We sell 1:28 radio-controlled cars to hobby clubs that race indoors, and we already have the body shells. We need a complete running chassis to go under them.

1. Quantity: 100 a year.
2. Shells: 98 mm wheelbase, arches for wheels 23 mm in diameter and 9 mm wide, outer faces 65.4 mm apart. A shell weighs up to 40 g and rests 28.5 mm above the ground. It has two 1.7 mm pegs, 80.2 mm behind the front axle and 21.8 mm either side of the middle. Its small steel pads lie 10.7 mm behind that axle (3.6 mm either side) and 77.6 mm behind it (18.6 mm either side).
3. Size, at any steering angle: at most 140 mm long, 80 mm wide and 50 mm high. Under 150 g with battery, without shell.
4. Battery: the clubs' own two-cell lithium polymer pack, 7.4 V, 350 mAh, 24 g, 51 x 30.6 x 10.4 mm, with power and balance leads. It must change without tools and give 15 minutes' driving.
5. Driving: 4 m/s on the level, a start on a 1 in 10 ramp, and a turn inside a 0.6 m circle.
6. Floor: taped mats with joints up to 0.5 mm high. The car may not scrape, lift a wheel or steer itself there. Expect 10 to 35 °C, dust and fluff.
7. Knocks: it hits foam barriers head-on at 2 m/s. The foam gives about 10 mm. Nothing may break.
8. Radio: 2.4 GHz, steering and throttle. The car must stop if the signal is lost.
9. Repair: members have hex keys and small screwdrivers.
10. Cost: materials and bought parts under 90 euros a car, all tooling under 1,000 euros.

The maker is a small model-engineering firm with lathes, mills, printers, sheet and wire tools and a moulding press. Foundries, plastic moulders, laser cutters, spring makers and electronics dealers are within reach.

# The design

**1. Loads from a 190 g car**

At the limits, the car weighs 190 g with its shell, or 1.86 N. If the foam acts as a spring, stopping from 2 m/s in 10 mm peaks at 0.19 × 2² / 0.010 = 76 N. I take 38 N on each front wheel.

The ramp needs 0.19 N. With 5% assumed for rolling, the drive must give 0.28 N, or 3.2 mN m at an 11.5 mm wheel radius.

**2. The pack lies across the car**

The pack is the largest block. Behind the servo, 32 mm remain before the tub's rear wall. That takes the pack's 30.6 mm width but not its 51 mm length. Lengthwise, it would need the servo's place. So it lies across, and its ends pass through windows in the 45 mm wide tub.

A taped-on sled carries it in from the right on ledges. Two barbs hold it, and pinching two tabs frees it. The sled also parks the balance plug.

**3. The servo lies on its side**

Standing up, the servo and horn are 30.9 mm tall and would already stand 8 mm out of the deck without the receiver. On its side the case is 12.2 mm high, and the receiver fits on top. The output faces forward, and an 8 mm horn drives a sliding bar.

At ±32° the bar moves 4.2 mm. After play, the wheels turn about 26° outside and 30° inside. The turning radius at the middle is about 98 / tan 28° = 184 mm, so the circle is about 0.48 m.

- **Torque:** turning the tyres on the spot takes about 5.5 mN m: 0.78 N on the front tyres, dragged at full grip about 7 mm from the kingpins. The servo is rated 60 and stalls at 180.
- **Play:** two sliding joints printed with 0.25 mm a side would give ±3.3° on the 8.8 mm lever. The bar's eyes and fork are therefore milled, leaving 0.25 mm in all, or ±0.8°.
- **Strength:** the PETG bar is 3 x 3.2 mm. Servo stall at full lock stresses it to about 35 MPa, against a yield near 45.

**4. Front springs lie across the hood**

An upright spring inside the hood would sit less than 4 mm from the arm's pivot, against 25 mm to the wheel. It would need about 11 N/mm, and a small setting error would show sixfold at the wheel. A finger on each arm instead presses a spring lying 12 mm above the pivot. A 1.16 N/mm spring then gives 1.16 × (12/25)² = 0.27 N/mm at the wheel.

Travel is 1.4 mm up and 0.55 mm down. The pivots are level with the bar's eyes, so a bump hardly steers. Arms and knuckles are solid PETG. The 38 N knock bends an arm's prongs to about 10 MPa.

**5. Motor and axle share one sprung pod**

Separate rear arms would need jointed shafts. A motor lying lengthwise would need angled gears and the pack's room. With the motor across the pod, one spur pair does the work and its centres stay fixed.

A PA12 plate, 1.6 mm thick with a 14 mm neck, joins pod to floor and is the rear spring, at about 8 N mm per degree. A link with oval holes stops pitch at ±3°. A steel pin in a fork stops roll at ±5°.

**6. Ground clearance sets the gear**

The 13 and 38 teeth of module 0.5 give 2.92:1. The large gear is 20 mm over its teeth and clears the ground by 1.5 mm. With 42 teeth it would clear by 0.5 mm, the height of a mat joint. A skid at 1.4 mm guards the teeth.

- **Torque:** 3.6 mN m × 2.92 × 0.9 = 9.5 mN m at stall on 6 V, against 3.2 needed.
- **Speed:** 12,500 rpm at 6 V becomes 15,400 at 7.4 V, or 6.3 m/s unloaded.
- **Differential:** in the tightest turn the outer rear wheel runs about a third further than the inner. A solid axle would drag, so three planets share the drive.
- **Bearings:** six 3 x 7 x 3 mm bearings serve the 3 mm stainless axle, its gears and the right rear wheel. Each front wheel has one.

**7. Printing, because of the tooling limit**

Injection moulds for pieces of this size would pass 1,000 euros at once. At 100 cars, printing needs none, and undercuts only cost supports.

- **PLA:** the stiff pieces, such as floor, tub, bulkhead, hood and rims.
- **PETG:** pieces that flex, take knocks or sit by the motor.
- **Resin:** fine gear teeth and the axle's spacers.
- **PA12, sintered:** the flexing plate.
- **Rubber:** tyres, pressed in one simple mould.

Layers run along the bending direction in arms, clamp and sled. Bearing seats are reamed and pivots drilled.

**8. Electronics are bought as units**

An own radio board would need its own approval tests. I buy a cased receiver with failsafe, a 10 A speed controller with a 5 V regulator, a metal-geared servo and a size 130 motor. Motor and servo stalled together draw 2.2 A, below the 3 A main fuse. That fuse clips into a holder beside the controller, as a soldered one would take an iron to change. A resettable fuse ends a motor stall.

The battery socket sits outside the right wall, where fingers reach the plug. The motor leads have slack for the pod and end in a keyed plug at the tub's rear. The aerial loops over the deck and under the receiver's strap.

**Making**

1. Print the plastic pieces; ream bearing seats and drill pivots.
2. Mill the bar's eyes and fork and the inner side gear's bore; drill the planets.
3. Turn axle and hub, mill their flats, then grind the axle.
4. Coil the springs and press the tyres.

**Assembly**

1. Screw the servo to the floor and lay in the steering bar.
2. Build arms, knuckles, springs and caps onto the bulkhead. Set it on the floor, add the hood and drive two screws from below.
3. Tape in the controller with its motor fuse and fuse holder. Glue the holder and the sockets, and clip in the main fuse.
4. Build the pod with axle, differential, right rear wheel and motor. Join it by the plate and plug in the motor.
5. Plug in the receiver, lay it on the servo and screw on the tub.
6. Fit strap, link and the other three wheels, then slide in the pack and plug it in.

For service, four screws from below free the tub once pack, strap and link are off. The servo then draws out rearward.

**Check against the brief**

- **Quantity:** met; no process needs a larger batch.
- **Shell:** met for wheelbase, wheels, peg holes (1.9 mm) and magnet places. The shell must also clear the receiver, strap, link and motor pod, up to 41 mm high, and the tips of the hood's two screws, 1.1 mm above its top. That and the magnets' hold are to be tested; if the tips touch a shell, those screws must be shortened.
- **Size:** met. About 130 of 140 mm long and 41 of 50 mm high at the ends of travel; 67 mm wide straight ahead, about 73 of 80 mm at full lock.
- **Mass:** estimated 135 g; to be tested by weighing.
- **Pack change:** open. Two tabs and one plug need no tools, but only if each pack has its own sled taped on and a matching plug. The buyer must say whether the clubs accept that.
- **15 minutes:** 280 usable mAh at an assumed 0.8 A gives 21 minutes; to be tested.
- **4 m/s:** 6.3 m/s unloaded; to be tested on the floor.
- **Ramp:** met, 9.5 against 3.2 mN m.
- **Turning circle:** met, about 0.48 m against 0.6 m.
- **Mat joints:** clearance is about 0.7 mm under the battery socket's shelf at the worst suspension position, 0.2 mm more than a joint. Whether print tolerances and tyre wear leave enough has to be worked out. Wheel contact and self-steering are to be tested.
- **Temperature:** not shown. The motor's heat on a 35 °C day, plus 25 K from a stall, has to be worked out for the PETG pod, which softens near 80 °C, and for the resettable fuse, which holds less than its 0.5 A when warm. PLA softens near 60 °C, so the car can't stay in a hot vehicle.
- **Dust:** to be tested. Bearings are shielded, but the gears are open.
- **Knocks:** missed for the steering; the rest is to be tested. The model has a plain horn and no servo saver. A 38 N hit on one wheel puts 0.23 N m on the servo, above its 0.18 N m stall, which its metal gears and plastic horn must bear. Before release, a servo saver must therefore replace the plain horn, yielding below 0.18 N m but well above the 5.5 mN m that turning the tyres takes. Its room ahead of the servo and its added play have to be worked out.
- **Radio:** the 2.4 GHz receiver has channels for steering and throttle; the buyer must name the transmitter it is to work with.
- **Signal loss:** to be tested on each car.
- **Repair:** met for screwed pieces. With the tub off, a small screwdriver lifts the main fuse out of its holder. Tyres, steering pins and strap posts are glued, and the nut on the servo horn needs a small spanner. Spares are therefore listed and sold with all that is pressed, glued or soldered to them:
  - rims with tyres and bearings, and knuckles with steering pins;
  - the tub with its posts, link boss and magnets, the hood with its magnets, the strap with its foam, and the sled with its tape;
  - the floor with its controller, fuses, holder and sockets;
  - the servo horn, or the saver that replaces it, with its screw and nut;
  - the pod with its bearings and stop pin, the main gear with its bearing, planets and pins, and the outer side gear with its bearings;
  - the motor with its pinion, capacitor, leads and plug.
- **Cost:** not costed. Printing, one gear stage and standard electronics serve it. Before release, materials and bought parts must be added up against 90 euros a car, and the tyre mould and other tooling against 1,000.

Two further points stay open. The 6 V motor runs on 7.4 V, or 8.4 V from a full pack: its maker must confirm that, or the winding must change. There are no dampers; if a wheel lifts at the mat joints, they must be added. There is no switch: unplugging the pack isolates the car.

design.py (build123d, millimetres) builds the pieces and their assembly, and ends with product, the parts list, where each made piece names the folder of its shop programs. Its other words: bodies: what moves as one, the first standing still; joins: how the copies of a body hold; joints: a tree, each at 0 in the pose drawn; flexible: thin and springy; stops: copies that meet at the end of a range; loops: pins that close a linkage; couples: gears, screws, belts and cables; followers: pushed along until they touch; rolls: how it runs on the floor; springs: their two ends; cables: drawn only; order: each copy with the way it comes from, and how far; show: about six seconds of the product at work; along: threaded on before the wire is fixed; pushed: stays until it is moved on; carries: the load of its use; yearly: how many are made in a year; spec: the ratings, loads, sizes and flows of such a product; drives: what moves each axis; tools: tool points with their payload. Part 1 of 3:

FILE: design.py
"""Printed 1:28 radio-controlled car chassis: servo steering, sprung front arms, rear pod with a gear differential.

x runs rearward from the front axle, y to the car's right, z up from the ground.
Floor, tub, bulkhead and hood share the car's origin; every other piece stands on its own axis or seat.
"""
from math import acos, atan, copysign, cos, degrees, hypot, pi, radians, sin, tan

from build123d import *


# Fits
SLIDE_GAP = 0.25  # a side, between printed faces that slide or slip in
PILOT_GAP = 0.15  # a side, between printed faces that locate a piece
END_GAP = 0.2  # end play of a pivot
LEAD_IN = 0.3
M2_PILOT, M2_CLEAR, M2_SINK = 1.7, 2.2, 4.3  # the screws form their own thread
M2_PIVOT = 2.05  # drilled; turns on an M2 screw
M3_PILOT, M3_CLEAR, M3_SINK = 2.55, 3.2, 6
M16_PILOT, M16_CLEAR = 1.35, 1.8  # M1.6
SERVO_PILOT = 1.6
PEG_ROOT, PEG_TIP, PEG_H = 2.5, 2, 1.8  # tapered pegs, which the screws beside them draw home without play
CAP_SCREWS = {1.6: (0.35, 3, 1.5), 2: (0.4, 3.8, 1.5), 3: (0.5, 5.5, 2.5)}  # ISO 4762: pitch, head, key
BUTTON_D, BUTTON_H, BUTTON_KEY = 5.7, 1.65, 2  # ISO 7380, M3
BEARING_BORE, BEARING_D, BEARING_W = 3, 7, 3  # 683 ZZ
PRESS_SEAT_D = BEARING_D - 0.05  # in the pod, and in the front rims, which cornering pushes away from their shoulder
SEAT_D = BEARING_D - 0.02  # in the right rim and the gears: a light press up to a shoulder
INNER_RING_D, OUTER_RING_BORE, SHOULDER_BORE = 4.3, 4.5, 5.2
SHIELD_D, SHIELD_SINK = 6.1, 0.2
SPACER_D, SPACER_BORE, SPACER_L = 4.4, 3.1, 1

# Wheels
WHEELBASE = 98
TYRE_D, TYRE_EDGE, WHEEL_W = 23, 1, 9
AXLE_Z = TYRE_D / 2
WHEEL_Y = 32.7  # outer faces
RIM_D, RIM_BORE, RIM_HUB_D = 20, 18.2, 9.8
TYRE_BORE = 19.7  # stretched onto the rim and glued, or it would lift at full speed
SPOKES, SPOKE_W, SPOKE_DEPTH, SPOKE_SINK = 7, 1.5, 3, 0.4
FRONT_SCREW_SINK, REAR_SCREW_SINK = 1.5, 2  # depth of the wheel screws' seats
FRONT_SCREW_L, FRONT_SHOULDER = 8, 0.9  # the screw ends short of the kingpin; the shoulder, behind the bearing, keeps the rim on
LEFT_HEX, LEFT_HEX_FLOOR, LEFT_HEX_DEPTH = 6.5, 3.4, 2.6
RIGHT_HEX, RIGHT_HEX_DEPTH, RIGHT_HUB_D = 9.2, 3.5, 13
HEX_PLAY = 0.15
HEX_END_GAP = 0.4  # the right rim's socket is deeper than the gear's hexagon, so that the axle screw can't load the balls
FRONT_LEFT_TURN, FRONT_RIGHT_TURN = 23, 10

# Floor
FLOOR_Z, FLOOR_LOW, FLOOR_TOP = 2.5, 4.5, 6
FLOOR_NOSE_X, FLOOR_NECK_X, TONGUE_W = -2, 9.7, 27

# Tub
TUB_FRONT, TUB_REAR, TUB_W = 15.6, 75.6, 45
TUB_Z, DECK_Z, DECK_T, WALL = 4.5, 28.5, 1.6, 1.6
TUB_FRONT_R, TUB_REAR_R, TUB_EDGE = 5.5, 1.5, 0.4
EAR_X, EAR_Y, EAR_R, EAR_T, EAR_HOLE = 80.2, 21.8, 2.9, 4, 1.9  # the holes take the shell's two pegs
EAR_MAGNET_D, EAR_MAGNET_X, EAR_MAGNET_Y = 3, 77.6, 18.6  # set in from below; they hold the shell's tail down
EAR_ROOT_X, EAR_ROOT_Y, EAR_BLEND = 72, 12.5, 6
DECK_SLOT_X, DECK_SLOT_Y, DECK_SLOT_L, DECK_SLOT_W = 56.5, 12.4, 26, 9.4
WINDOW_X, WINDOW_Z, WINDOW_L, WINDOW_H = 31.6, 15.9, 10, 7.2
AERIAL_NOTCH_X, AERIAL_NOTCH_L, AERIAL_NOTCH_Y = 31.5, 11, 18.6
TUB_SCREWS = [(x, side * y) for x, y in ((43.2, 17.9), (70.8, 17.9)) for side in (-1, 1)]
TUB_BOSS_D, TUB_BOSS_TOP = 4.8, 12.8
DECK_RIB_X, DECK_RIB_W = 40.8, 5  # closes the rear strap screw off from the pack; flush with the pack's windows
SERVO_GATE_W, SERVO_GATE_Z = 19, 22.2  # opening in the front wall
REAR_GATE_W, REAR_GATE_Z = 31, 12.5  # for the flex plate and the motor plug

# Battery: 2S pack that lies across the tub
PACK_X, PACK_Z, PACK_W, PACK_T, PACK_EDGE = 57.8, 20.8, 30.6, 10.4, 2.2
PACK_LEFT, PACK_RIGHT = -27.3, 23.5
PACK_SLIT_L, PACK_SLIT_W, PACK_SLIT_AT, PACK_SLIT_DEPTH = 26, 4, (1, -0.4), 0.8
PACK_RIBS, PACK_RIB = 15, (0.8, 0.8)
PACK_PLAY, PACK_LEAD_IN = 0.3, (1.2, 0.6)  # over and under the pack; length and rise of the lead-in of its windows
PACK_LINTEL = PACK_Z + PACK_T / 2 + PACK_PLAY
BALANCE_PLUG = (9.8, 4.1, 7.8)  # JST XH, 3 poles

# Sled, taped under the pack: its nose stops at the left wall and two barbs catch inside the right one
PACK_TAPE = (12, 40, 0.5)
SLED_W, SLED_T = 21, 2
SLED_ARM_W, SLED_ARM_GAP, SLED_ARM_ROOT, SLED_TAB = 2.8, 1.6, -3, (4.5, 5.2)  # the tabs (length, height) are pinched to free the pack
BARB_CATCH, BARB_LAND, BARB_RAMP = 0.6, 0.8, 2.5
HOLSTER_WALL, HOLSTER_H = 1.2, 5.6  # holds the balance plug between charges
LEDGE, LEDGE_Z = (23, 5.4), PACK_Z - PACK_T / 2 - PACK_TAPE[2] - SLED_T

# Receiver, strap, link
RECEIVER_X, RECEIVER_L, RECEIVER_LEFT, RECEIVER_RIGHT, RECEIVER_TOP = 30.3, 20, -19, 13, 30.7
RECEIVER_R, RECEIVER_LID, RECEIVER_STEP = 1.6, 0.9, 0.6
RECEIVER_SCREW_X, RECEIVER_SCREW_Y, RECEIVER_SCREW_D = 7.9, 10.6, 2.3
RECEIVER_CATCH_X, RECEIVER_CATCH_Z, RECEIVER_CATCH = 5.5, 28.8, (3.5, 0.8, 0.8)
RADIO_PLUG = (7.9, 2.5, 14)  # three sockets at 2.54
RADIO_PLUG_X, RADIO_PLUG_YS, RADIO_PLUG_SINK, PIN_PITCH = 26, (-16.9, -14.3), 7, 2.54
PIN_SQUARE, PLUG_GRIP = 0.64, 0.04
STRAP_PITCH, STRAP_W, STRAP_T, STRAP_Z = 25.7, 7.2, 1.6, 31.7
STRAP_FOAM, STRAP_FOAM_PITCH = (6, 6, 1.5), 12  # two pads press the receiver onto the servo
AERIAL_X, AERIAL_GROOVE = 31.1, (3.6, 0.4)  # the aerial passes between them
POST_D = 5.4
POST_HOLE_DEPTH = 1.7  # each strap screw runs through its glued post into the deck
POST_XS = (RECEIVER_X - STRAP_PITCH / 2, RECEIVER_X + STRAP_PITCH / 2)
BOSS_X, BOSS_L, BOSS_W, BOSS_R, BOSS_TOP, BOSS_HOLES = 55.5, 15, 7, 2.5, 33.7, 7.8
PLINTH, PLINTH_H, PLINTH_SINK = 0.6, 1, 0.6
LINK_FRONT_X, LINK_TOP, LINK_EYE_D, LINK_W, LINK_T = BOSS_X + BOSS_HOLES / 2, 37.1, 5.4, 3.2, 3.2
LINK_REAR_T, LINK_TAPER = 2.4, (10, 5)  # the underside rises between these distances from the rear screw, to clear the clamp
LINK_FLOAT, LINK_HOLE_W = 0.8, 2.6  # under its screw's head each eye's hole is oval, by this much each way: together they stop the pod's pitch
LINK_EDGE, LINK_EYE_EDGE = 0.9, 0.8
LINK_LIFT = 1.3  # the rear screw stands proud, and slides through its eye as the pod rises and falls

# Bulkhead and hood
NOSE_X, NOSE_W, NOSE_R, NOSE_WALL = -11, 22, 3, 1.4
COLUMN_X, COLUMN_Y, COLUMN_R, COLUMN_EDGE = 12, 12, 2.8, 0.5
HOOD_REAR = COLUMN_X + COLUMN_R
SEAM_Z, HOOD_TOP, HOOD_CREASE_X, HOOD_NOSE_Z, HOOD_EDGE = 18.7, 28.4, 7.2, 23.9, 1.3
CHIN_FRONT_Z, CHIN_REAR_Z, CHIN_EDGE = 11.6, 9.8, 0.8
CROSS_WALL_REAR, NOSE_BLOCK_Z, SPINE_Z = 7.6, 12.3, 14  # the nose block is the spigot of the hood's skirt
PIVOT_SCREW_X, PIVOT_SCREW_L = -6.8, 14  # from the front, into the cross wall
HOOK_NECK_Y, HOOK_Y, HOOK_T = 12.4, 14.4, 1.4  # two hooks take the tub's front wall between them and the columns
HOOK_PEG_X = 16.6  # pegs under the hooks square the bulkhead on the floor
MAGNET_D, MAGNET_T, MAGNET_SKIN, MAGNET_X, MAGNET_Y = 6, 3, 0.8, 10.7, 3.6  # hold the shell

# Front arms, drawn at ride height
PIVOT_Y, PIVOT_Z, ARM_HUB_R = 3.2, 10, 2.6  # level with the steering bar's eyes, so that a bump doesn't steer
ARM_FRONT, ARM_REAR, ARM_TOP = -4.8, 3, 17
KINGPIN_X, KINGPIN_Y = -2.3, 21.4
PRONG_R = KINGPIN_X - ARM_FRONT
UPPER_PRONG_Z, LOWER_PRONG_TOP, LOWER_PRONG_REAR = 14.7, 8, 1
ARM_WEB_Y, ARM_WEB_OUT = 6, 11.5
BUMP, DROOP = 3.2, 1.3  # degrees: 1.4 and 0.55 mm at the wheel
FINGER_IN, FINGER_OUT, FINGER_GAP = 7.5, 9, 0.6  # each arm's finger stands up under the hood and presses its spring inward

# Front springs. They lie across the car, 12 above the pivots against 25 out to the tyres: 1.2 N/mm gives 0.27 N/mm at a wheel,
# and 0.13 N on the droop stop, 0.28 N at ride height, 0.65 N on the bump stop. The car puts 0.24 N there, or 0.34 N with its shell.
SPRING_X, SPRING_Z = (ARM_FRONT + ARM_REAR) / 2, 22
SPRING_D, SPRING_WIRE, SPRING_COILS, SPRING_FREE, SPRING_FITTED = 5, 0.5, 6, 6.2, 5.7
SPIGOT_D, FINGER_SPIGOT, CAP_SPIGOT = 3.6, 1.2, 0.8  # inside both ends of a spring
CAP_REACH, CAP_W, CAP_T, CAP_BLADE, CAP_TAIL = 6.3, 5.4, 1.6, 1.2, 2.1  # one cap is screwed on behind its spring, the other before it
CAP_RIB_AT, CAP_RIB = 2.9, (1, 4, 0.7)  # runs in a groove across the bulkhead
CAP_SET = 0.5  # each cap slides this far either way under its screw, which sets that wheel's ride height
CAP_Y = FINGER_IN - SPRING_FITTED - CAP_BLADE + CAP_W / 2

# Steering. Eyes and fork are milled to size: 0.25 of play in all on a lever of 8.8, or 0.8 degrees either way.
KNUCKLE_R, KNUCKLE_PLAY, KINGPIN_PLAY = 2.5, 0.3, 0.1  # the plays lie under the knuckle and over the kingpin's head
STUB_W, STUB_NECK_D, STUB_NECK_L, STUB_RELIEF = 6, 5.6, 1.4, 2.4
STUB_HEEL = 3.3  # behind the kingpin; the eye of the bar passes here
STEER_PIN_X, STEER_PIN_Y, STEER_PIN_D, STEER_PIN_L = 6.5, 19.4, 2, 8
STEER_PIN_SEAT, LEVER_Z, LEVER_R = STEER_PIN_D + 0.05, 11.2, 2.3
BAR_FRONT, BAR_REAR, BAR_TOP = 5, 8, 7.7
BAR_EYE_TOP, BAR_EYE_WALL, BAR_LAND, BAR_RELIEF = 10.4, 1.25, 1, 0.25  # an eye bears only on a land at its top, so that the pin can lean
BAR_SLOT_FRONT, BAR_SLOT_REAR, BAR_SLOT_W = 3.9, 6.9, STEER_PIN_D + 0.15
BAR_STOP = 4.5  # just past full lock the bar's shoulders meet the bulkhead, and take a knock off the servo
FORK_W, FORK_REAR, FORK_TOP, FORK_SLOT_W = 7.1, 10.8, 10.3, CAP_SCREWS[2][1] + 0.1
FORK_WEB = 0.95  # ties the prongs together ahead of the drive screw
STEER_LOCK = 32  # degrees at the servo, set on the transmitter; after all play the wheels turn 26 or more

# Servo of the 9 g class with metal gears, on its side with the output forward
SERVO_X, SERVO_Y, SERVO_Z = 26.1, -1.5, 15.5  # rear face of the ears; output axis
SERVO_L, SERVO_W, SERVO_UP, SERVO_DOWN, SERVO_AXIS = 22.8, 12.2, 6.8, 15.9, 6.1
SERVO_EARS, SERVO_EAR_T, SERVO_HOLES = 32.3, 2.5, 27.8
SERVO_COLLAR_D, SERVO_COLLAR_H, SERVO_GEAR_D = 11.6, 4, 5.6
SPLINE_D, SPLINE_H, SPLINE_TEETH = 4.8, 3, 21
SERVO_MID = SERVO_AXIS - SERVO_L / 2
SERVO_SCREW_YS = [SERVO_Y - SERVO_MID + side * SERVO_HOLES / 2 for side in (-1, 1)]
SERVO_LEAD = 4  # from the bottom of the case
SERVO_POST_L, SERVO_POST_W, SERVO_SADDLE_END = 4.6, 4.4, 36  # the posts stand before the ears, so that the servo is unscrewed and drawn out rearward
HORN_R, HORN_T, HORN_HUB_D, HORN_TIP_D = 8, 1.5, 7.2, 4.6  # cut off behind its second hole
DRIVE_D, DRIVE_L, DRIVE_NUT = 2, 4, (4, 1.6)  # the smooth head of this screw drives the bar; its ISO 4032 nut lies behind the horn
HORN_TOP = SERVO_UP + SERVO_COLLAR_H + SPLINE_H + 1.2

# Speed controller, fuses and plugs
ESC_X, ESC_Y, ESC_L, ESC_W, ESC_T, TAPE_T = 52, -3.5, 15, 22, 1, 1
ESC_CHIPS = {  # place: size
    (3, -6): (5, 4, 1.5),  # half bridge
    (3, 0.5): (5, 4, 1.5),  # half bridge
    (-3.5, -4): (4, 4, 1),  # microcontroller
    (-3.5, 1.5): (4.5, 2.5, 1.5),  # 5 V regulator
}
ESC_CAN_AT, ESC_CAN_D, ESC_CAN_H = (4.5, 6), 4, 4.5  # bulk capacitor
ESC_TOP = FLOOR_TOP + TAPE_T + ESC_T
POWER_SOCKET, POWER_PLUG, POWER_PLUG_SINK = (6.8, 9, 4.2), (5.2, 15, 2.7), 5
POWER_X, POWER_Y, POWER_Z = 45.5, 26.3, FLOOR_TOP + POWER_SOCKET[2] / 2  # lengthwise on a shelf outside the right wall, with 10 of the plug free to grip
POWER_GATE_X, POWER_GATE = 55.75, (6.4, 5)  # the socket's leads go in here
MOTOR_SOCKET, MOTOR_PLUG, MOTOR_PLUG_SINK, MOTOR_PIN_PITCH = (5.9, 8, 4), (4.4, 12, 2.6), 4, 2
MOTOR_SOCKET_X, MOTOR_SOCKET_Y, MOTOR_SOCKET_Z = 70, -13.2, FLOOR_TOP + MOTOR_SOCKET[0] / 2  # on edge in the rear gate
PLUG_KEY, SOCKET_LIP = 0.6, (1.2, 0.6)  # the lips take the push and pull of a plug
FUSE_SIZE, FUSE_HOLDER, FUSE_SEAT = (2.7, 6.1, 2.7), (5, 9.7, 3.8), 1.5  # the fuse clips into its holder, and stands 0.4 proud
FUSE_NOTCH = (2.5, 0.7)  # width, and depth under the fuse: a small screwdriver lifts it out here
FUSE_LEAD, FUSE_TAIL = 0.6, 1.5  # the holder's tail lies on the controller's pad
FUSE_X, FUSE_Y, FUSE_Z = 57.5, 12.7, ESC_TOP + FUSE_LEAD / 2
BLACK_X = 54  # the black lead passes beside the holder
PTC_D, PTC_T, PTC_LEAD, PTC_PITCH, PTC_LEGS = 7.4, 3.1, 0.5, 5.1, (6, 4.6)  # the second leg is bent down to the controller's pad
PTC_X, PTC_Y, PTC_Z = 54, MOTOR_SOCKET_Y + PTC_PITCH / 2, 11.1

# Flex plate and the pod's stops
FLEX_T, FLEX_W, FLEX_NECK = 1.6, 19, 14  # 8 N mm a degree in pitch
FLEX_ROOT, FLEX_SCREW_X, FLEX_SCREW_Y, FLEX_END = 68, 65, 3.6, 2.2
FLEX_PEG_Y = 7.3  # two pegs at each end square the rear axle to the floor
PITCH_RANGE, ROLL_RANGE = 3, 5
STOP_PIN_D, STOP_PIN_L, STOP_PIN_SINK, STOP_PIN_Z = 3, 16, 6, 16  # stands out of the pod into a fork on the tub's rear wall, which stops its roll
STOP_PIN_SEAT = STOP_PIN_D - 0.02
STOP_FORK_L, STOP_FORK_WALL, STOP_FORK_H = 5, 2.5, 6

# Gears
MODULE, PINION_TEETH, MAIN_TEETH, PRESSURE_ANGLE = 0.5, 13, 38, 20
RATIO = MAIN_TEETH / PINION_TEETH
GEAR_CENTRES = MODULE * (PINION_TEETH + MAIN_TEETH) / 2 + 0.1
BACKLASH = 0.05  # off each printed tooth
PINION_Y, PINION_L = 14.9, 5
DIFF_Y, MAIN_FACE, MAIN_OFFSET, MAIN_RIM_BORE, CARRIER_D = 19.4, 3, 1.2, 15, 17.6
CARRIER_LIP_D, CARRIER_LIP = 9, 0.6  # shoulder of the main gear's bearing
BEVEL_MODULE, PLANET_TEETH, SIDE_TEETH, BEVEL_SHIFT, PLANETS = 0.6, 9, 24, 0.3, 3
BEVEL_ADDENDUM, BEVEL_DEDENDUM = 0.85, 1.15  # modules
PLANET_IN, PLANET_OUT, PLANET_BACK = 5, 7.3, (0.4, 1)  # the back is bevelled
PIN_D, PIN_L, PIN_SEAT, PLANET_BORE = 1, 5, 1.05, 1.1  # a pin is pushed in until it meets the bearing; a dab of glue then shuts the mouth of its hole
SIDE_FACE, SIDE_BACK, SIDE_NOSE = 1.8, 4.4, 0.4  # from the middle of the differential; the nose faces the pod's bearing

# Motor, size 130
MOTOR_D, MOTOR_FLATS, MOTOR_CAN, MOTOR_CAP = 20.1, 15.1, 20, 5
MOTOR_NOSE_D, MOTOR_NOSE_H, MOTOR_SHAFT_D, MOTOR_SHAFT_L = 6.1, 1.6, 2, 9
MOTOR_TAIL_D, MOTOR_TAIL_FLAT, MOTOR_TAIL_H = 9.9, 3.9, 2.6
MOTOR_VENT_Y, MOTOR_VENT = 2.5, (5, 0.5, 1.6)
TERMINAL_X, TERMINAL = 5, (1.8, 3, 2.4)
CAPACITOR_D, CAPACITOR_L, CAPACITOR_LEAD = 2.2, 3.4, 0.5
MOTOR_Y, MOTOR_BEARING = 10.6, 61  # front face; degrees above the axle's level
MOTOR_AT = (GEAR_CENTRES * cos(radians(MOTOR_BEARING)), GEAR_CENTRES * sin(radians(MOTOR_BEARING)))
MOTOR_PLAY, MOTOR_WAY = 0.15, MOTOR_BEARING + 10  # it is laid in along this angle
CRADLE_LIP = 5  # height of the cradle's rear edge over the axle

# Pod and clamp, from the rear axle
POD_R, POD_TOP, POD_REAR, POD_HEEL, POD_EDGE = 7, 11.4, 15.6, 4.2, 1
POD_LEFT, POD_RIGHT = -16.8, DIFF_Y - SIDE_BACK - SIDE_NOSE
POD_RING_D, POD_RING_Y, AXLE_TUNNEL_D, RING_RELIEF_D = 9.4, -18.2, 3.8, 4.9
SKID_Z, SKID_TOP, SKID_GAP, SKID_T = 1.4, 6.2, 0.6, 1.6  # heights above the ground; the skid runs before, beside and behind the main gear, lower than its teeth
SKID_WEB, SKID_END_Y, SKID_OPENING = 2, 21.5, 10.6  # dirt drops out of the opening under the gear
TOWER_X, TOWER_Y, TOWER_R, TOWER_TOP = -7.5, 7.3, 2.6, 19.6
TOWER_TOP_HOLE, TOWER_BOTTOM_HOLE = 6, 4.5  # depths of the pilots
TOWER_BOTTOM = FLOOR_TOP + FLEX_T - AXLE_Z
CLAMP_T, CLAMP_REAR, CLAMP_R, COLLAR_D, COLLAR_H = 2.4, 6.2, 4, 4.2, 1.2
CLAMP_HEEL, CLAMP_GAP = 1.1, 0.3  # the clamp rocks on a heel, so its screws draw its pad onto the can
CLAMP_PAD = (4, 11.6)
LINK_REAR_X = WHEELBASE + TOWER_X
FLEX_AXIS = ((FLEX_ROOT + LINK_REAR_X - TOWER_R) / 2, 0, FLOOR_TOP + FLEX_T / 2)

# Rear axle
AXLE_D, AXLE_L, AXLE_CHAMFER = 3, 56, 0.2
OUTER_STACK_Y = DIFF_Y + BEARING_W / 2 + SPACER_L  # two bearings carry the outer side gear
RIM_BEARING_Y = OUTER_STACK_Y + 2 * BEARING_W + SPACER_L  # a third centres the right rim and keeps it on the gear's hexagon
STACK_PLAY = 0.1  # the axle's end stands this far past the last bearing, so that its screw seats on steel and squeezes nothing
AXLE_RIGHT = RIM_BEARING_Y + BEARING_W + STACK_PLAY
AXLE_LEFT = AXLE_RIGHT - AXLE_L
AXLE_THREAD, AXLE_PITCH, AXLE_THREAD_DEPTH, AXLE_CORE, AXLE_CORE_DEPTH = 1.6, 0.35, 4, 1.25, 5.5  # M1.6 in the right end
AXLE_SCREW_L, AXLE_SCREW_HEAD = 3, (5, 0.7)
AXLE_FLAT_L, AXLE_FLAT_DEPTH = 5, 0.3
DRIVE_FLAT_Y = DIFF_Y - SIDE_BACK + 0.5  # a flat from the right end drives the inner side gear, which stops against its end
HUB_PLAY, HUB_D, HUB_NOSE, SET_SCREW_Y, SET_SCREW_L = 0.5, 9, 0.6, -21.8, 3
HUB_NECK_D, HUB_CHAMFER, HUB_THREAD = 7.4, 0.6, 3
AXLE_FIT = AXLE_D + 0.05  # bores that slide onto the axle

LOW = (Align.CENTER, Align.CENTER, Align.MIN)
HIGH = (Align.CENTER, Align.CENTER, Align.MAX)
SIDES = (-1, 1)


def level(z):
    return Plane.XY.offset(z)


def side_view(y):
    """Sketch plane with x and z; it extrudes toward the car's left."""
    return Plane.XZ.offset(-y)


def end_view(x):
    """Sketch plane with y and z; it extrudes rearward."""
    return Plane.YZ.offset(x)


def block(xs, ys, zs, mode=Mode.ADD):
    """A box between two values on each axis."""
    with Locations([tuple(sum(ends) / 2 for ends in (xs, ys, zs))]):
        Box(*(abs(b - a) for a, b in (xs, ys, zs)), mode=mode)


def about(middle, size):
    return middle - size / 2, middle + size / 2


def turned(*outline):
    """A half section of (radius, z) points, to revolve about z."""
    with BuildSketch(Plane.XZ) as section:
        Polygon(*outline, align=None)
    return section.sketch


def peg(way):
    """A locating peg on z = 0 that points up (way 1) or down (-1)."""
    with BuildPart(mode=Mode.PRIVATE) as cone:
        revolve(turned((0, 0), (PEG_ROOT / 2, 0), (PEG_TIP / 2, way * PEG_H), (0, way * PEG_H)), Axis.Z)
    return cone.part


def peg_hole(way):
    with BuildPart(mode=Mode.PRIVATE) as cone:
        revolve(turned((0, 0), (PEG_ROOT / 2, 0), (PEG_TIP / 2, way * PEG_H), (PEG_TIP / 2, way * (PEG_H + 0.5)), (0, way * (PEG_H + 0.5))), Axis.Z)
    return cone.part


# Gear teeth

def flank(pitch_r, module, shift, root_r, tip_r, backlash):
    """One involute flank from root to tip: (radius, angle from the middle of its tooth)."""
    pressure = radians(PRESSURE_ANGLE)
    base_r = pitch_r * cos(pressure)
    half = (module * (pi / 2 + 2 * shift * tan(pressure)) - backlash) / (2 * pitch_r) + tan(pressure) - pressure
    start = max(base_r, root_r)
    radii = [start + (tip_r - start) * k / 4 for k in range(5)]
    return [(r, half - tan(acos(base_r / r)) + acos(base_r / r)) for r in radii]


def spur_outline(teeth, backlash):
    """Spur gear with a tooth on +x."""
    pitch_r = MODULE * teeth / 2
    root_r = pitch_r - 1.25 * MODULE
    points = flank(pitch_r, MODULE, 0, root_r, pitch_r + MODULE, backlash)
    foot = points[0][1]

    def at(r, angle):
        return r * cos(angle), r * sin(angle)

    with BuildSketch() as outline:
        with BuildLine():
            for k in range(teeth):
                middle, step = 2 * pi * k / teeth, 2 * pi / teeth
                for side in SIDES:
                    Spline([at(r, middle + side * angle) for r, angle in points])
                    Line(at(root_r, middle + side * foot), at(points[0][0], middle + side * foot))
                tip_r, tip = points[-1]
                RadiusArc(at(tip_r, middle + tip), at(tip_r, middle - tip), tip_r)
                RadiusArc(at(root_r, middle + step - foot), at(root_r, middle + foot), root_r)
        make_face()
    return outline.sketch


CONE_LENGTH = BEVEL_MODULE * hypot(PLANET_TEETH, SIDE_TEETH) / 2


def tip_cone(teeth, mate, shift):
    return atan(teeth / mate) + atan(BEVEL_MODULE * (BEVEL_ADDENDUM + shift) / CONE_LENGTH)


def bevel_gap(teeth, mate, shift, start):
    """The space between two straight bevel teeth, on +x; the cone's apex is the origin, its axis z."""
    cone = atan(teeth / mate)
    pitch_r = CONE_LENGTH * tan(cone)  # of the spur gear on the back cone
    root_r = pitch_r - BEVEL_MODULE * (BEVEL_DEDENDUM - shift)
    points = flank(pitch_r, BEVEL_MODULE, shift, root_r, pitch_r + BEVEL_MODULE * (BEVEL_ADDENDUM + shift + 0.3), BACKLASH)
    pitch_line = Vector(sin(cone), 0, cos(cone))

    def at(r, angle, side, distance):
        turn = side * (pi / teeth - angle / cos(cone))
        ray = Vector(r * cos(cone) * cos(turn), r * cos(cone) * sin(turn), CONE_LENGTH / cos(cone) - r * sin(cone))
        return ray * (distance / ray.dot(pitch_line))

    sections = []
    for distance in (start, CONE_LENGTH + 1):
        flanks = [[at(r, angle, side, distance) for r, angle in points] for side in SIDES]
        roots = [at(min(root_r, points[0][0] - 0.02), points[0][1], side, distance) for side in SIDES]
        peak = at(points[-1][0] + BEVEL_MODULE, pi / teeth * cos(cone), 1, distance)
        corners = [(flanks[0][-1], peak), (peak, flanks[1][-1]), (flanks[1][0], roots[1]), roots[::-1], (roots[0], flanks[0][0])]
        sections.append(Wire([*(Edge.make_spline(f) for f in flanks), *(Edge.make_line(*ends) for ends in corners)]))
    return Solid.make_loft(sections, ruled=True)


# Chassis

def tub_plan(inset):
    with BuildSketch() as plan:
        with Locations(((TUB_FRONT + TUB_REAR) / 2, 0)):
            Rectangle(TUB_REAR - TUB_FRONT - 2 * inset, TUB_W - 2 * inset)
        fillet(plan.vertices().group_by(Axis.X)[0], TUB_FRONT_R - inset)
        fillet(plan.vertices().group_by(Axis.X)[-1], max(TUB_REAR_R - inset, 0.6))
    return plan.sketch


def nose_plan():
    """Outline of bulkhead and hood, with the two screw columns."""
    with BuildSketch() as plan:
        with Locations(((NOSE_X + HOOD_REAR) / 2, 0)):
            Rectangle(HOOD_REAR - NOSE_X, NOSE_W)
        fillet(plan.vertices().group_by(Axis.X)[0], NOSE_R)
        with Locations((COLUMN_X, 0)):
            Rectangle(2 * COLUMN_R, 2 * (COLUMN_Y + COLUMN_R))
        corners = plan.vertices().filter_by(lambda v: abs(v.Y) > COLUMN_Y)
        fillet(corners.group_by(Axis.X)[0], COLUMN_R - 0.1)
        fillet(plan.vertices().filter_by(lambda v: abs(v.Y) > COLUMN_Y).group_by(Axis.X)[-1], 0.6)
    return plan.sketch


COLUMNS = [(COLUMN_X, side * COLUMN_Y) for side in SIDES]
NECK_W = 2 * (COLUMN_Y + COLUMN_R) + 2  # of the floor, under the columns
NOSE_INSIDE = NOSE_W / 2 - NOSE_WALL
HOOK_PEGS = [(HOOK_PEG_X, side * (NOSE_INSIDE + HOOK_NECK_Y) / 2, FLOOR_TOP) for side in SIDES]
LUG_FRONT, LUG_REAR = ARM_FRONT - END_GAP, ARM_REAR + END_GAP  # faces that hold the arms
TUB_INSIDE = TUB_W / 2 - WALL


def arm_height(y, z, angle):
    """Height at y, with the arm raised by angle, of its face that lies level at z at ride height."""
    return PIVOT_Z + (z - PIVOT_Z) / cos(radians(angle)) + (y - PIVOT_Y) * tan(radians(angle))


def make_floor():
    inside, post_front = WALL + SLIDE_GAP, SERVO_X - SERVO_EAR_T - SERVO_POST_L
    lip, lip_h = SOCKET_LIP
    with BuildPart() as floor:
        with BuildSketch(level(FLOOR_Z)):
            add(tub_plan(inside))
            with Locations((FLOOR_NECK_X, 0)):
                RectangleRounded(TUB_FRONT + TUB_FRONT_R - FLOOR_NECK_X, NECK_W, 1.5, align=(Align.MIN, Align.CENTER))
        extrude(amount=FLOOR_TOP - FLOOR_Z)
        with BuildSketch(level(FLOOR_Z)):  # tongue under the bar and the arms
            with Locations(((FLOOR_NOSE_X + COLUMN_X) / 2, 0)):
                RectangleRounded(COLUMN_X - FLOOR_NOSE_X, TONGUE_W, 1.5)
        extrude(amount=FLOOR_LOW - FLOOR_Z)
        block((FLOOR_NOSE_X, LUG_REAR), about(0, TONGUE_W), (arm_height(TONGUE_W / 2, FLOOR_LOW, -DROOP), FLOOR_LOW), Mode.SUBTRACT)  # droop stop
        block((0, TUB_FRONT), (-NOSE_INSIDE, NOSE_INSIDE), (FLOOR_LOW, FLOOR_TOP), Mode.SUBTRACT)  # room for fork and horn
        block((FLEX_ROOT, TUB_REAR), about(0, FLEX_W + 2), (FLOOR_LOW, FLOOR_TOP), Mode.SUBTRACT)  # the plate flexes here
        with BuildSketch(level(FLOOR_TOP)):  # servo posts
            with Locations([(post_front + SERVO_POST_L / 2, y) for y in SERVO_SCREW_YS]):
                Rectangle(SERVO_POST_L, SERVO_POST_W)
        extrude(amount=SERVO_Z + SERVO_POST_W / 2 + 1 - FLOOR_TOP)
        block((post_front, SERVO_SADDLE_END), SERVO_SCREW_YS, (FLOOR_TOP, SERVO_Z - SERVO_W / 2))  # saddle
        with BuildSketch(end_view(post_front)):
            with Locations([(y, SERVO_Z) for y in SERVO_SCREW_YS]):
                Circle(SERVO_PILOT / 2)
        extrude(amount=SERVO_POST_L, mode=Mode.SUBTRACT)
        socket_w, socket_l, _ = POWER_SOCKET  # shelf of the battery socket, which passes under the tub's wall
        shelf, (socket_in, socket_out) = about(POWER_X, socket_l + 2 * (lip + PILOT_GAP)), about(POWER_Y, socket_w)
        block(shelf, (TUB_W / 2 - inside, socket_out), (FLOOR_Z, TUB_Z - END_GAP))
        block(shelf, (socket_in, socket_out), (FLOOR_Z, FLOOR_TOP + lip_h))
        block(about(POWER_X, socket_l + 2 * PILOT_GAP), (socket_in, socket_out), (FLOOR_TOP, FLOOR_TOP + lip_h), Mode.SUBTRACT)
        socket_front = MOTOR_SOCKET_X - MOTOR_SOCKET[1] / 2  # lip of the motor socket
        block((socket_front - lip, socket_front), about(MOTOR_SOCKET_Y, MOTOR_SOCKET[2]), (FLOOR_TOP, FLOOR_TOP + lip_h))
        under = Plane(origin=(0, 0, FLOOR_Z), x_dir=(1, 0, 0), z_dir=(0, 0, -1))
        with Locations(under):
            with Locations(TUB_SCREWS + COLUMNS):
                CounterBoreHole(M2_CLEAR / 2, M2_SINK / 2, FLOOR_LOW - FLOOR_Z, FLOOR_TOP - FLOOR_Z)
        with Locations([(FLEX_SCREW_X, side * FLEX_SCREW_Y, FLOOR_TOP) for side in SIDES]):
            Hole(M16_PILOT / 2)
        seat = peg_hole(-1)
        with Locations(HOOK_PEGS + [(FLEX_SCREW_X, side * FLEX_PEG_Y, FLOOR_TOP) for side in SIDES]):
            add(seat, mode=Mode.SUBTRACT)
    return floor.part


def pack_window(y, flare=0):
    with BuildSketch(side_view(y)) as window:
        with Locations((PACK_X, PACK_Z)):
            Rectangle(PACK_W + 2 * (SLIDE_GAP + flare), PACK_T + 2 * (PACK_PLAY + flare))
    return window.sketch


def make_tub():
    ceiling, (lead_in, flare) = DECK_Z - DECK_T, PACK_LEAD_IN
    fork_gap = STOP_PIN_D / 2 + (STOP_PIN_Z - FLEX_AXIS[2]) * sin(radians(ROLL_RANGE))  # to each side
    fork_roof = STOP_PIN_Z + fork_gap
    fork_low, fork_high = about(STOP_PIN_Z, STOP_FORK_H)
    with BuildPart() as tub:
        with BuildSketch(level(TUB_Z)):
            add(tub_plan(0))
        extrude(amount=DECK_Z - TUB_Z)
        with BuildSketch(level(DECK_Z)) as ears:
            with BuildLine():
                front, rear = Vector(0.25, -1).normalized() * -EAR_R, Vector(1, -0.85).normalized() * EAR_R
                tip = Vector(EAR_X, EAR_Y)
                FilletPolyline(tip + rear, (TUB_REAR, EAR_ROOT_Y), (TUB_REAR, EAR_ROOT_Y - EAR_BLEND), radius=EAR_BLEND)
                Polyline((TUB_REAR, EAR_ROOT_Y - EAR_BLEND), (TUB_REAR - WALL, EAR_ROOT_Y - EAR_BLEND), (EAR_ROOT_X, TUB_W / 2), tip + front)
                ThreePointArc(tip + front, tip + Vector(EAR_R, 0), tip + rear)
            make_face()
            mirror(about=Plane.XZ)
        extrude(amount=-EAR_T)
        chamfer(tub.faces().sort_by(Axis.Z)[-1].outer_wire().edges(), TUB_EDGE)
        with BuildSketch(level(TUB_Z)):
            add(tub_plan(WALL))
        extrude(amount=ceiling - TUB_Z, mode=Mode.SUBTRACT)
        with BuildSketch(end_view(DECK_RIB_X)):  # rib, with sloping sides for the pack
            Polygon(*[(side * DECK_RIB_W / 2, PACK_LINTEL) for side in SIDES], *[(-side * (DECK_RIB_W / 2 + lead_in), ceiling) for side in SIDES], align=None)
        extrude(amount=TUB_REAR - WALL - DECK_RIB_X)
        with BuildSketch(end_view(PACK_X - LEDGE[0] / 2)):  # ledges of the sled
            edge = TUB_INSIDE - LEDGE[1]
            Polygon((edge, LEDGE_Z - WALL), (TUB_INSIDE, LEDGE_Z - WALL), (TUB_INSIDE, LEDGE_Z), (edge + lead_in, LEDGE_Z), (edge, LEDGE_Z - flare), align=None)
            mirror(about=Plane.YZ)
        extrude(amount=LEDGE[0])
        with BuildSketch(level(FLOOR_TOP)):  # screw bosses, tied to the side walls
            with Locations(TUB_SCREWS):
                Circle(TUB_BOSS_D / 2)
            for x, y in TUB_SCREWS:
                with Locations((x, y + copysign(TUB_BOSS_D / 3, y))):
                    Rectangle(TUB_BOSS_D, 2 * TUB_BOSS_D / 3)
        extrude(amount=TUB_BOSS_TOP - FLOOR_TOP)
        with Locations([upward(x, y, FLOOR_TOP) for x, y in TUB_SCREWS]):
            CounterSinkHole(M2_PILOT / 2, M2_PILOT / 2 + LEAD_IN, TUB_BOSS_TOP - FLOOR_TOP, 90)
        with BuildSketch(Plane.XZ):  # fork that stops the pod's roll
            Polygon((TUB_REAR, fork_low), (TUB_REAR + STOP_FORK_L, fork_low), (TUB_REAR + STOP_FORK_L, fork_high), (TUB_REAR, fork_high + STOP_FORK_L), align=None)
        extrude(amount=fork_gap + STOP_FORK_WALL, both=True)
        with BuildSketch(end_view(TUB_REAR)):
            Polygon((0, fork_low), (fork_gap + flare, fork_low), (fork_gap, fork_low + flare), (fork_gap, fork_roof), (0, fork_roof), align=None)
            mirror(about=Plane.YZ)
        extrude(amount=STOP_FORK_L, mode=Mode.SUBTRACT)
        with BuildSketch(level(DECK_Z)):
            with Locations([(DECK_SLOT_X, side * DECK_SLOT_Y) for side in SIDES]):
                SlotOverall(DECK_SLOT_L, DECK_SLOT_W)
            with Locations((RECEIVER_X, (RECEIVER_LEFT + RECEIVER_RIGHT) / 2)):
                RectangleRounded(RECEIVER_L + 2 * SLIDE_GAP, RECEIVER_RIGHT - RECEIVER_LEFT + 2 * SLIDE_GAP, RECEIVER_R)
            with Locations((AERIAL_NOTCH_X, RECEIVER_RIGHT)):
                RectangleRounded(AERIAL_NOTCH_L, 2 * (AERIAL_NOTCH_Y - RECEIVER_RIGHT), RECEIVER_R)
        extrude(amount=-DECK_T, mode=Mode.SUBTRACT)
        with Locations([(x, 0, DECK_Z) for x in POST_XS]):
            Hole(M2_PILOT / 2, POST_HOLE_DEPTH)
        with Locations([(EAR_X, side * EAR_Y, DECK_Z) for side in SIDES]):
            Hole(EAR_HOLE / 2, EAR_T)
        with Locations([upward(EAR_MAGNET_X, side * EAR_MAGNET_Y, DECK_Z - EAR_T) for side in SIDES]):
            Hole(EAR_MAGNET_D / 2 + 0.1, MAGNET_T)
        with BuildSketch(level(DECK_Z)):  # seat of the link boss
            with Locations((BOSS_X, 0)):
                RectangleRounded(BOSS_L + 2 * PLINTH + 0.2, BOSS_W + 2 * PLINTH + 0.2, BOSS_R + PLINTH)
        extrude(amount=-PLINTH_SINK, mode=Mode.SUBTRACT)
        with BuildSketch(Plane.XZ):  # windows in both side walls
            with Locations((WINDOW_X, WINDOW_Z)):
                Rectangle(WINDOW_L, WINDOW_H)
        extrude(amount=TUB_W, both=True, mode=Mode.SUBTRACT)
        extrude(pack_window(0), amount=TUB_W, both=True, mode=Mode.SUBTRACT)
        for y in (-TUB_INSIDE, TUB_W / 2):  # lead-ins, on the faces that the pack meets as it comes from the right
            loft([pack_window(y, flare), pack_window(y - lead_in)], mode=Mode.SUBTRACT)
        extrude(pack_window(TUB_W / 2, flare), amount=-EAR_R, mode=Mode.SUBTRACT)
        right_wall, front_wall, rear_wall = (TUB_INSIDE, TUB_W / 2), (TUB_FRONT, TUB_FRONT + WALL), (TUB_REAR - WALL, TUB_REAR)
        block(about(PACK_X, SLED_W + 2 * SLIDE_GAP), right_wall, (LEDGE_Z, PACK_Z), Mode.SUBTRACT)  # the sled passes here
        block(about(POWER_GATE_X, POWER_GATE[0]), right_wall, (TUB_Z, TUB_Z + POWER_GATE[1]), Mode.SUBTRACT)
        block(front_wall, about(0, NECK_W + 2 * SLIDE_GAP), (TUB_Z, FLOOR_TOP), Mode.SUBTRACT)
        block(front_wall, about(0, 2 * (HOOK_NECK_Y + PILOT_GAP)), (TUB_Z, SEAM_Z + SLIDE_GAP), Mode.SUBTRACT)
        block(front_wall, about(0, SERVO_GATE_W), (TUB_Z, SERVO_GATE_Z), Mode.SUBTRACT)
        block(rear_wall, about(0, REAR_GATE_W), (TUB_Z, REAR_GATE_Z), Mode.SUBTRACT)
    return tub.part


HOLSTER_Y = PACK_RIGHT + HOLSTER_WALL + BALANCE_PLUG[1] / 2


def make_pack_sled():
    """Origin: on its underside, on the car's middle plane."""
    edge, (tab_l, tab_h), (plug_l, plug_w, _) = SLED_W / 2, SLED_TAB, BALANCE_PLUG
    barb, catch, tab_y = edge + SLIDE_GAP + BARB_CATCH, TUB_INSIDE - END_GAP, PACK_RIGHT + 1
    with BuildPart() as sled:
        with BuildSketch() as plan:
            with Locations((0, -TUB_INSIDE)):
                Rectangle(SLED_W, TUB_INSIDE + tab_y + tab_l, align=(Align.CENTER, Align.MIN))
            chamfer(plan.vertices().group_by(Axis.Y)[0], 1.5)
            Polygon((edge, catch - BARB_LAND - BARB_RAMP), (barb, catch - BARB_LAND), (barb, catch), (edge, catch), align=None)
            with Locations((edge - SLED_ARM_W - SLED_ARM_GAP / 2, TUB_W / 2)):
                SlotOverall(TUB_W - 2 * SLED_ARM_ROOT, SLED_ARM_GAP, rotation=90, mode=Mode.SUBTRACT)
            split(bisect_by=Plane.YZ)
            mirror(about=Plane.YZ)
        extrude(amount=SLED_T)
        chamfer(sled.edges().filter_by(Axis.X).group_by(Axis.Y)[0].sort_by(Axis.Z)[0], LEAD_IN)
        with Locations([(side * (edge - SLED_ARM_W / 2), tab_y + tab_l / 2, 0) for side in SIDES]):
            Box(SLED_ARM_W, tab_l, tab_h, align=LOW)
        with Locations((0, HOLSTER_Y, 0)):
            Box(plug_l + 2 * HOLSTER_WALL, plug_w + 2 * HOLSTER_WALL, HOLSTER_H, align=LOW)
        with Locations((0, HOLSTER_Y, SLED_T)):
            Box(plug_l - PLUG_GRIP, plug_w - PLUG_GRIP, HOLSTER_H, align=LOW, mode=Mode.SUBTRACT)
        chamfer(sled.faces().sort_by(Axis.Z)[-1].inner_wires()[0].edges(), LEAD_IN)
    return sled.part


def make_strap():
    with BuildPart() as strap:
        with BuildSketch():
            SlotCenterToCenter(STRAP_PITCH, STRAP_W)
        extrude(amount=STRAP_T)
        chamfer(strap.edges().group_by(Axis.Z)[-1], LEAD_IN)
        with GridLocations(STRAP_PITCH, 0, 2, 1):
            Hole(M2_CLEAR / 2)
        block(about(AERIAL_X - RECEIVER_X, AERIAL_GROOVE[0]), about(0, STRAP_W), (0, AERIAL_GROOVE[1]), Mode.SUBTRACT)
    return strap.part


def make_strap_post():
    with BuildPart() as post:
        Cylinder(POST_D / 2, STRAP_Z - DECK_Z, align=LOW)
        Hole(M2_PILOT / 2)
    return post.part


def make_link_boss():
    height = BOSS_TOP - DECK_Z + PLINTH_SINK
    with BuildPart() as boss:
        with BuildSketch():
            RectangleRounded(BOSS_L, BOSS_W, BOSS_R)
        extrude(amount=height)
        fillet(boss.edges().group_by(Axis.Z)[-1], 0.8)
        with BuildSketch():
            RectangleRounded(BOSS_L + 2 * PLINTH, BOSS_W + 2 * PLINTH, BOSS_R + PLINTH)
        extrude(amount=PLINTH_H)
        with GridLocations(BOSS_HOLES, 0, 2, 1):
            Hole(M2_PILOT / 2)
    return boss.part


def make_link():
    """Origin: top of the front eye."""
    length = LINK_REAR_X - LINK_FRONT_X
    with BuildPart() as link:
        with BuildSketch(Plane.YZ):
            with Locations((0, -LINK_T / 2)):
                RectangleRounded(LINK_W, LINK_T, LINK_EDGE)
        extrude(amount=length)
        with BuildSketch(Plane.XZ):
            Polygon((length - LINK_TAPER[0], -LINK_T), (length, -LINK_T), (length, -LINK_REAR_T), (length - LINK_TAPER[1], -LINK_REAR_T), align=None)
        extrude(amount=LINK_W, both=True, mode=Mode.SUBTRACT)
        for x, height in ((0, LINK_TOP - BOSS_TOP), (length, LINK_REAR_T)):
            with BuildPart() as eye:
                with Locations((x, 0)):
                    Cylinder(LINK_EYE_D / 2, height, align=HIGH)
                fillet(eye.edges().filter_by(GeomType.CIRCLE), LINK_EYE_EDGE)
        with BuildSketch():
            with Locations((0, 0), (length, 0)):
                RectangleRounded(2 + 2 * LINK_FLOAT, LINK_HOLE_W, 1.1)
        extrude(amount=-LINK_EYE_D, mode=Mode.SUBTRACT)
    return link.part


# Front end

CAP_SCREWS_AT = [(SPRING_X + side * CAP_REACH, side * CAP_Y) for side in SIDES]


def nose_room(gap=0):
    """Plan of the inside of the hood, open to the rear."""
    with BuildSketch() as plan:
        with Locations((NOSE_X + NOSE_WALL + gap, 0)):
            RectangleRounded(2 * NOSE_W, 2 * (NOSE_INSIDE - gap), NOSE_R - NOSE_WALL - gap, align=(Align.MIN, Align.CENTER))
    return plan.sketch


def bump_stop(z):
    """Where an arm's inner face lies at height z on full bump."""
    return PIVOT_Y + (FINGER_IN - PIVOT_Y) / cos(radians(BUMP)) - (z - PIVOT_Z) * tan(radians(BUMP)), z

def make_bulkhead():
    guide_top, (rib_w, rib_l, rib_h) = BAR_TOP + SLIDE_GAP, CAP_RIB
    wall_front, wall_rear = TUB_FRONT - PILOT_GAP, TUB_FRONT + WALL + PILOT_GAP
    pivots = [(side * PIVOT_Y, PIVOT_Z) for side in SIDES]
    with BuildPart() as bulkhead:
        with BuildSketch(level(NOSE_BLOCK_Z)):
            add(nose_room(PILOT_GAP))
        extrude(amount=SEAM_Z - NOSE_BLOCK_Z)
        chamfer(bulkhead.edges().group_by(Axis.Z)[-1], LEAD_IN)
        block((LUG_REAR, 2 * NOSE_W), about(0, NOSE_W), (0, SEAM_Z), Mode.SUBTRACT)
        with BuildSketch(end_view(LUG_FRONT)):  # room for the arms; the spine between them is their bump stop
            Polygon((0, 0), (NOSE_W, 0), (NOSE_W, SEAM_Z), bump_stop(SEAM_Z), bump_stop(SPINE_Z), (0, SPINE_Z), align=None)
            mirror(about=Plane.YZ)
        extrude(amount=LUG_REAR - LUG_FRONT, mode=Mode.SUBTRACT)
        for side in SIDES:  # the fingers' spigots pass here
            block(about(SPRING_X, SPIGOT_D + 2 * SLIDE_GAP), (side * (FINGER_IN - FINGER_SPIGOT - SLIDE_GAP), side * NOSE_W), (0, SEAM_Z), Mode.SUBTRACT)
        with BuildSketch(end_view(PIVOT_SCREW_X)):  # front lug
            with Locations((0, PIVOT_Z)):
                SlotCenterToCenter(2 * PIVOT_Y, 2 * ARM_HUB_R)
                Rectangle(2 * (PIVOT_Y + ARM_HUB_R), NOSE_BLOCK_Z - PIVOT_Z, align=(Align.CENTER, Align.MIN))
        extrude(amount=LUG_FRONT - PIVOT_SCREW_X)
        with BuildSketch(level(FLOOR_LOW)):  # cross wall, side walls and columns
            add(nose_plan())
            with Locations((LUG_REAR, 0)):
                Rectangle(2 * NOSE_W, 2 * NOSE_W, align=(Align.MIN, Align.CENTER), mode=Mode.INTERSECT)
        extrude(amount=SEAM_Z - FLOOR_LOW)
        with BuildSketch(level(FLOOR_TOP)):  # hooks
            Polygon((COLUMN_X, NOSE_INSIDE), (wall_rear + HOOK_T, NOSE_INSIDE), (wall_rear + HOOK_T, HOOK_Y), (wall_rear, HOOK_Y), (wall_rear, HOOK_NECK_Y),
                    (wall_front, HOOK_NECK_Y), (wall_front, HOOK_Y - 1), (COLUMN_X, HOOK_Y - 1), align=None)
            mirror(about=Plane.XZ)
        extrude(amount=SEAM_Z - FLOOR_TOP)
        mouth = bulkhead.edges().group_by(Axis.Z)[-1].filter_by_position(Axis.X, wall_front - 0.01, wall_rear + 0.01)
        chamfer(mouth.filter_by(lambda e: abs(e.center().Y) > HOOK_NECK_Y - 0.01), LEAD_IN)
        block((LUG_REAR, HOOD_REAR), (-NOSE_INSIDE, NOSE_INSIDE), (0, guide_top), Mode.SUBTRACT)
        block((CROSS_WALL_REAR, HOOD_REAR), (-NOSE_INSIDE, NOSE_INSIDE), (0, SEAM_Z), Mode.SUBTRACT)
        block((BAR_FRONT - PILOT_GAP, BAR_REAR + PILOT_GAP), about(0, 2 * NOSE_W), (0, guide_top), Mode.SUBTRACT)  # guide of the bar
        block((BAR_REAR, HOOD_REAR), about(0, 2 * NOSE_W), (0, FLOOR_TOP), Mode.SUBTRACT)  # the columns stand on the floor
        foot = peg(-1)
        with Locations(HOOK_PEGS):
            add(foot)
        with Locations(COLUMNS):
            Hole(M2_CLEAR / 2)
        for x, length, d in ((PIVOT_SCREW_X, LUG_FRONT - PIVOT_SCREW_X, M2_PIVOT), (LUG_REAR, CROSS_WALL_REAR - LUG_REAR, M2_PILOT)):
            with BuildSketch(end_view(x)):
                with Locations(pivots):
                    Circle(d / 2)
            extrude(amount=length, mode=Mode.SUBTRACT)
        with Locations([(x, y, SEAM_Z) for x, y in CAP_SCREWS_AT]):
            CounterSinkHole(M2_PILOT / 2, M2_PILOT / 2 + LEAD_IN, SEAM_Z - NOSE_BLOCK_Z - 1, 90)
        with Locations([(SPRING_X + side * (CAP_REACH - CAP_RIB_AT), 0, SEAM_Z) for side in SIDES]):  # grooves of the spring caps
            Box(rib_w + END_GAP, 2 * (CAP_Y - CAP_W / 2 + rib_l + CAP_SET + END_GAP), rib_h + END_GAP, align=HIGH, mode=Mode.SUBTRACT)
    return bulkhead.part


def roof(x):
    """Height of the hood's sloping top."""
    return HOOD_NOSE_Z + (HOOD_TOP - HOOD_NOSE_Z) * (x - NOSE_X) / (HOOD_CREASE_X - NOSE_X)


def hood_profile(drop):
    with BuildSketch(Plane.XZ) as profile:
        Polygon((NOSE_X, CHIN_FRONT_Z), (LUG_FRONT, CHIN_REAR_Z), (HOOD_REAR, CHIN_REAR_Z), (HOOD_REAR, HOOD_TOP - drop), (HOOD_CREASE_X, HOOD_TOP - drop),
                (NOSE_X, HOOD_NOSE_Z - drop), align=None)
    return profile.sketch


def make_hood():
    """Its skirt comes down over the nose of the bulkhead, which locates it."""
    with BuildPart() as hood:
        with BuildSketch():
            add(nose_plan())
        extrude(amount=HOOD_TOP)
        extrude(hood_profile(0), amount=NOSE_W, both=True, mode=Mode.INTERSECT)
        brow = hood.edges().filter_by(lambda e: e.bounding_box().min.Z > HOOD_NOSE_Z - 0.1 and e.center().X < COLUMN_X - COLUMN_R - 0.1)
        fillet(brow.filter_by(lambda e: abs(e.center().X - HOOD_CREASE_X) > 0.1), HOOD_EDGE)
        fillet(hood.edges().filter_by(lambda e: e.bounding_box().max.Z < CHIN_FRONT_Z + 0.1 and e.center().X < COLUMN_X - COLUMN_R - 0.1 and abs(e.center().X - LUG_FRONT) > 0.1), CHIN_EDGE)
        fillet(hood.edges().group_by(Axis.Z)[-1].filter_by(lambda e: abs(e.center().Y) > COLUMN_Y), COLUMN_EDGE)
        with BuildPart(mode=Mode.SUBTRACT):
            extrude(nose_room(), amount=HOOD_TOP)
            extrude(hood_profile(NOSE_WALL), amount=NOSE_W, both=True, mode=Mode.INTERSECT)
        block((LUG_FRONT, HOOD_REAR), about(0, 2 * NOSE_W), (0, arm_height(NOSE_W / 2, ARM_TOP, BUMP) + SLIDE_GAP), Mode.SUBTRACT)  # the arms come out here
        block((LUG_REAR - PILOT_GAP, HOOD_REAR), about(0, 2 * NOSE_W), (0, SEAM_Z), Mode.SUBTRACT)
        with Locations([(MAGNET_X, side * MAGNET_Y, HOOD_TOP - MAGNET_SKIN) for side in SIDES]):
            Cylinder(MAGNET_D / 2 + 1, MAGNET_T - 0.6, align=HIGH)
            Cylinder(MAGNET_D / 2 + 0.1, MAGNET_T, align=HIGH, mode=Mode.SUBTRACT)
        with Locations([upward(x, y, SEAM_Z) for x, y in COLUMNS]):
            CounterSinkHole(M2_PILOT / 2, M2_PILOT / 2 + LEAD_IN, counter_sink_angle=90)
    return hood.part


def make_right_arm():
    """Origin: on the pivot, in the plane of the front axle."""
    tip = (KINGPIN_X, KINGPIN_Y - PIVOT_Y)
    root, web_in, web_out, finger_in, finger_out = (y - PIVOT_Y for y in (NOSE_W / 2, ARM_WEB_Y, ARM_WEB_OUT, FINGER_IN, FINGER_OUT))
    top, upper, lower, bottom = (z - PIVOT_Z for z in (ARM_TOP, UPPER_PRONG_Z, LOWER_PRONG_TOP, FLOOR_LOW))
    with BuildPart() as arm:
        with BuildSketch(end_view(ARM_FRONT)) as fork:
            Polygon((0, -ARM_HUB_R), (web_in, bottom), (tip[1] + PRONG_R, bottom), (tip[1] + PRONG_R, lower), (web_out, lower), (web_out, upper),
                    (tip[1] + PRONG_R, upper), (tip[1] + PRONG_R, top), (finger_in, top), (finger_in, ARM_HUB_R), (0, ARM_HUB_R), align=None)
            fillet(fork.vertices().filter_by(lambda v: abs(v.X - web_out) < 0.01), 1.5)
            Circle(ARM_HUB_R)
            Circle(M2_PIVOT / 2, mode=Mode.SUBTRACT)
        extrude(amount=ARM_REAR - ARM_FRONT)
        with BuildSketch(level(bottom)):  # the prongs taper to the kingpin
            Polygon((ARM_FRONT, -PIVOT_Y), (ARM_REAR, -PIVOT_Y), (ARM_REAR, root), (KINGPIN_X + PRONG_R, tip[1]), (ARM_FRONT, tip[1]), align=None)
            with Locations(tip):
                Circle(PRONG_R)
        extrude(amount=top - bottom, mode=Mode.INTERSECT)
        block((LOWER_PRONG_REAR, ARM_REAR), (web_out, tip[1]), (bottom, 0), Mode.SUBTRACT)  # clears the steering bar
        with Locations((*tip, upper)):
            Cylinder(PRONG_R - 0.1, END_GAP, align=HIGH)  # the knuckle bears on it
            Hole(M2_PIVOT / 2)
        with BuildSketch(side_view(finger_out)):  # finger
            Polygon((ARM_FRONT, top), (ARM_REAR, top), *[(x, roof(x) - NOSE_WALL - FINGER_GAP - PIVOT_Z) for x in (ARM_REAR, ARM_FRONT)], align=None)
        extrude(amount=finger_out - finger_in)
        with Locations(Plane(origin=(SPRING_X, finger_in, SPRING_Z - PIVOT_Z), z_dir=(0, -1, 0))):
            Cone(SPIGOT_D / 2, SPIGOT_D / 2 - LEAD_IN, FINGER_SPIGOT, align=LOW)
    return arm.part


def make_left_arm():
    with BuildPart() as arm:
        add(mirror(make_right_arm(), about=Plane.XZ, mode=Mode.PRIVATE))
    return arm.part


STUB_Y = WHEEL_Y - FRONT_SCREW_SINK - BEARING_W  # the knuckle's nose, against the inner ring
KNUCKLE_TOP = UPPER_PRONG_Z - END_GAP


def make_right_knuckle():
    """Origin: on the kingpin, at the height of the axle. The kingpin is screwed through it and turns in the arm."""
    top, bottom = KNUCKLE_TOP - AXLE_Z, LOWER_PRONG_TOP + KNUCKLE_PLAY - AXLE_Z
    pin = (STEER_PIN_X - KINGPIN_X, STEER_PIN_Y - KINGPIN_Y)
    nose = STUB_Y - KINGPIN_Y
    shoulder, (front, rear) = nose - STUB_NECK_L, about(-KINGPIN_X, STUB_W)
    with BuildPart() as knuckle:
        with BuildSketch(level(top)):  # stub, relieved for the eye of the bar
            Polygon((-KNUCKLE_R, 0), (0, -KNUCKLE_R), (STUB_HEEL, 0), (rear, STUB_RELIEF), (rear, shoulder), (front, shoulder), align=None)
        extrude(amount=-STUB_W)
        with BuildSketch(level(top)):  # steering lever
            Polygon((0, -KNUCKLE_R), (pin[0], pin[1] - LEVER_R), (pin[0], pin[1] + LEVER_R), (rear, STUB_RELIEF), (0, STUB_RELIEF), align=None)
            with Locations(pin):
                Circle(LEVER_R)
        extrude(amount=LEVER_Z - KNUCKLE_TOP)
        with Locations((0, 0, bottom)):
            Cylinder(KNUCKLE_R, top - bottom, align=LOW)
        with Locations(Plane(origin=(-KINGPIN_X, nose, 0), z_dir=(0, -1, 0))):
            Cone(SPACER_D / 2, STUB_NECK_D / 2, STUB_NECK_L, align=LOW)
            Cylinder(M3_PILOT / 2, FRONT_SCREW_L - BEARING_W + 0.5, align=LOW, mode=Mode.SUBTRACT)
        Hole(M2_PILOT / 2)
        with Locations(pin):
            Hole(STEER_PIN_SEAT / 2)
    return knuckle.part


def make_left_knuckle():
    with BuildPart() as knuckle:
        add(mirror(make_right_knuckle(), about=Plane.XZ, mode=Mode.PRIVATE))
    return knuckle.part


BAR_EYES = [((BAR_SLOT_FRONT + BAR_SLOT_REAR) / 2, side * STEER_PIN_Y) for side in SIDES]
FORK_FRONT = CROSS_WALL_REAR + SLIDE_GAP
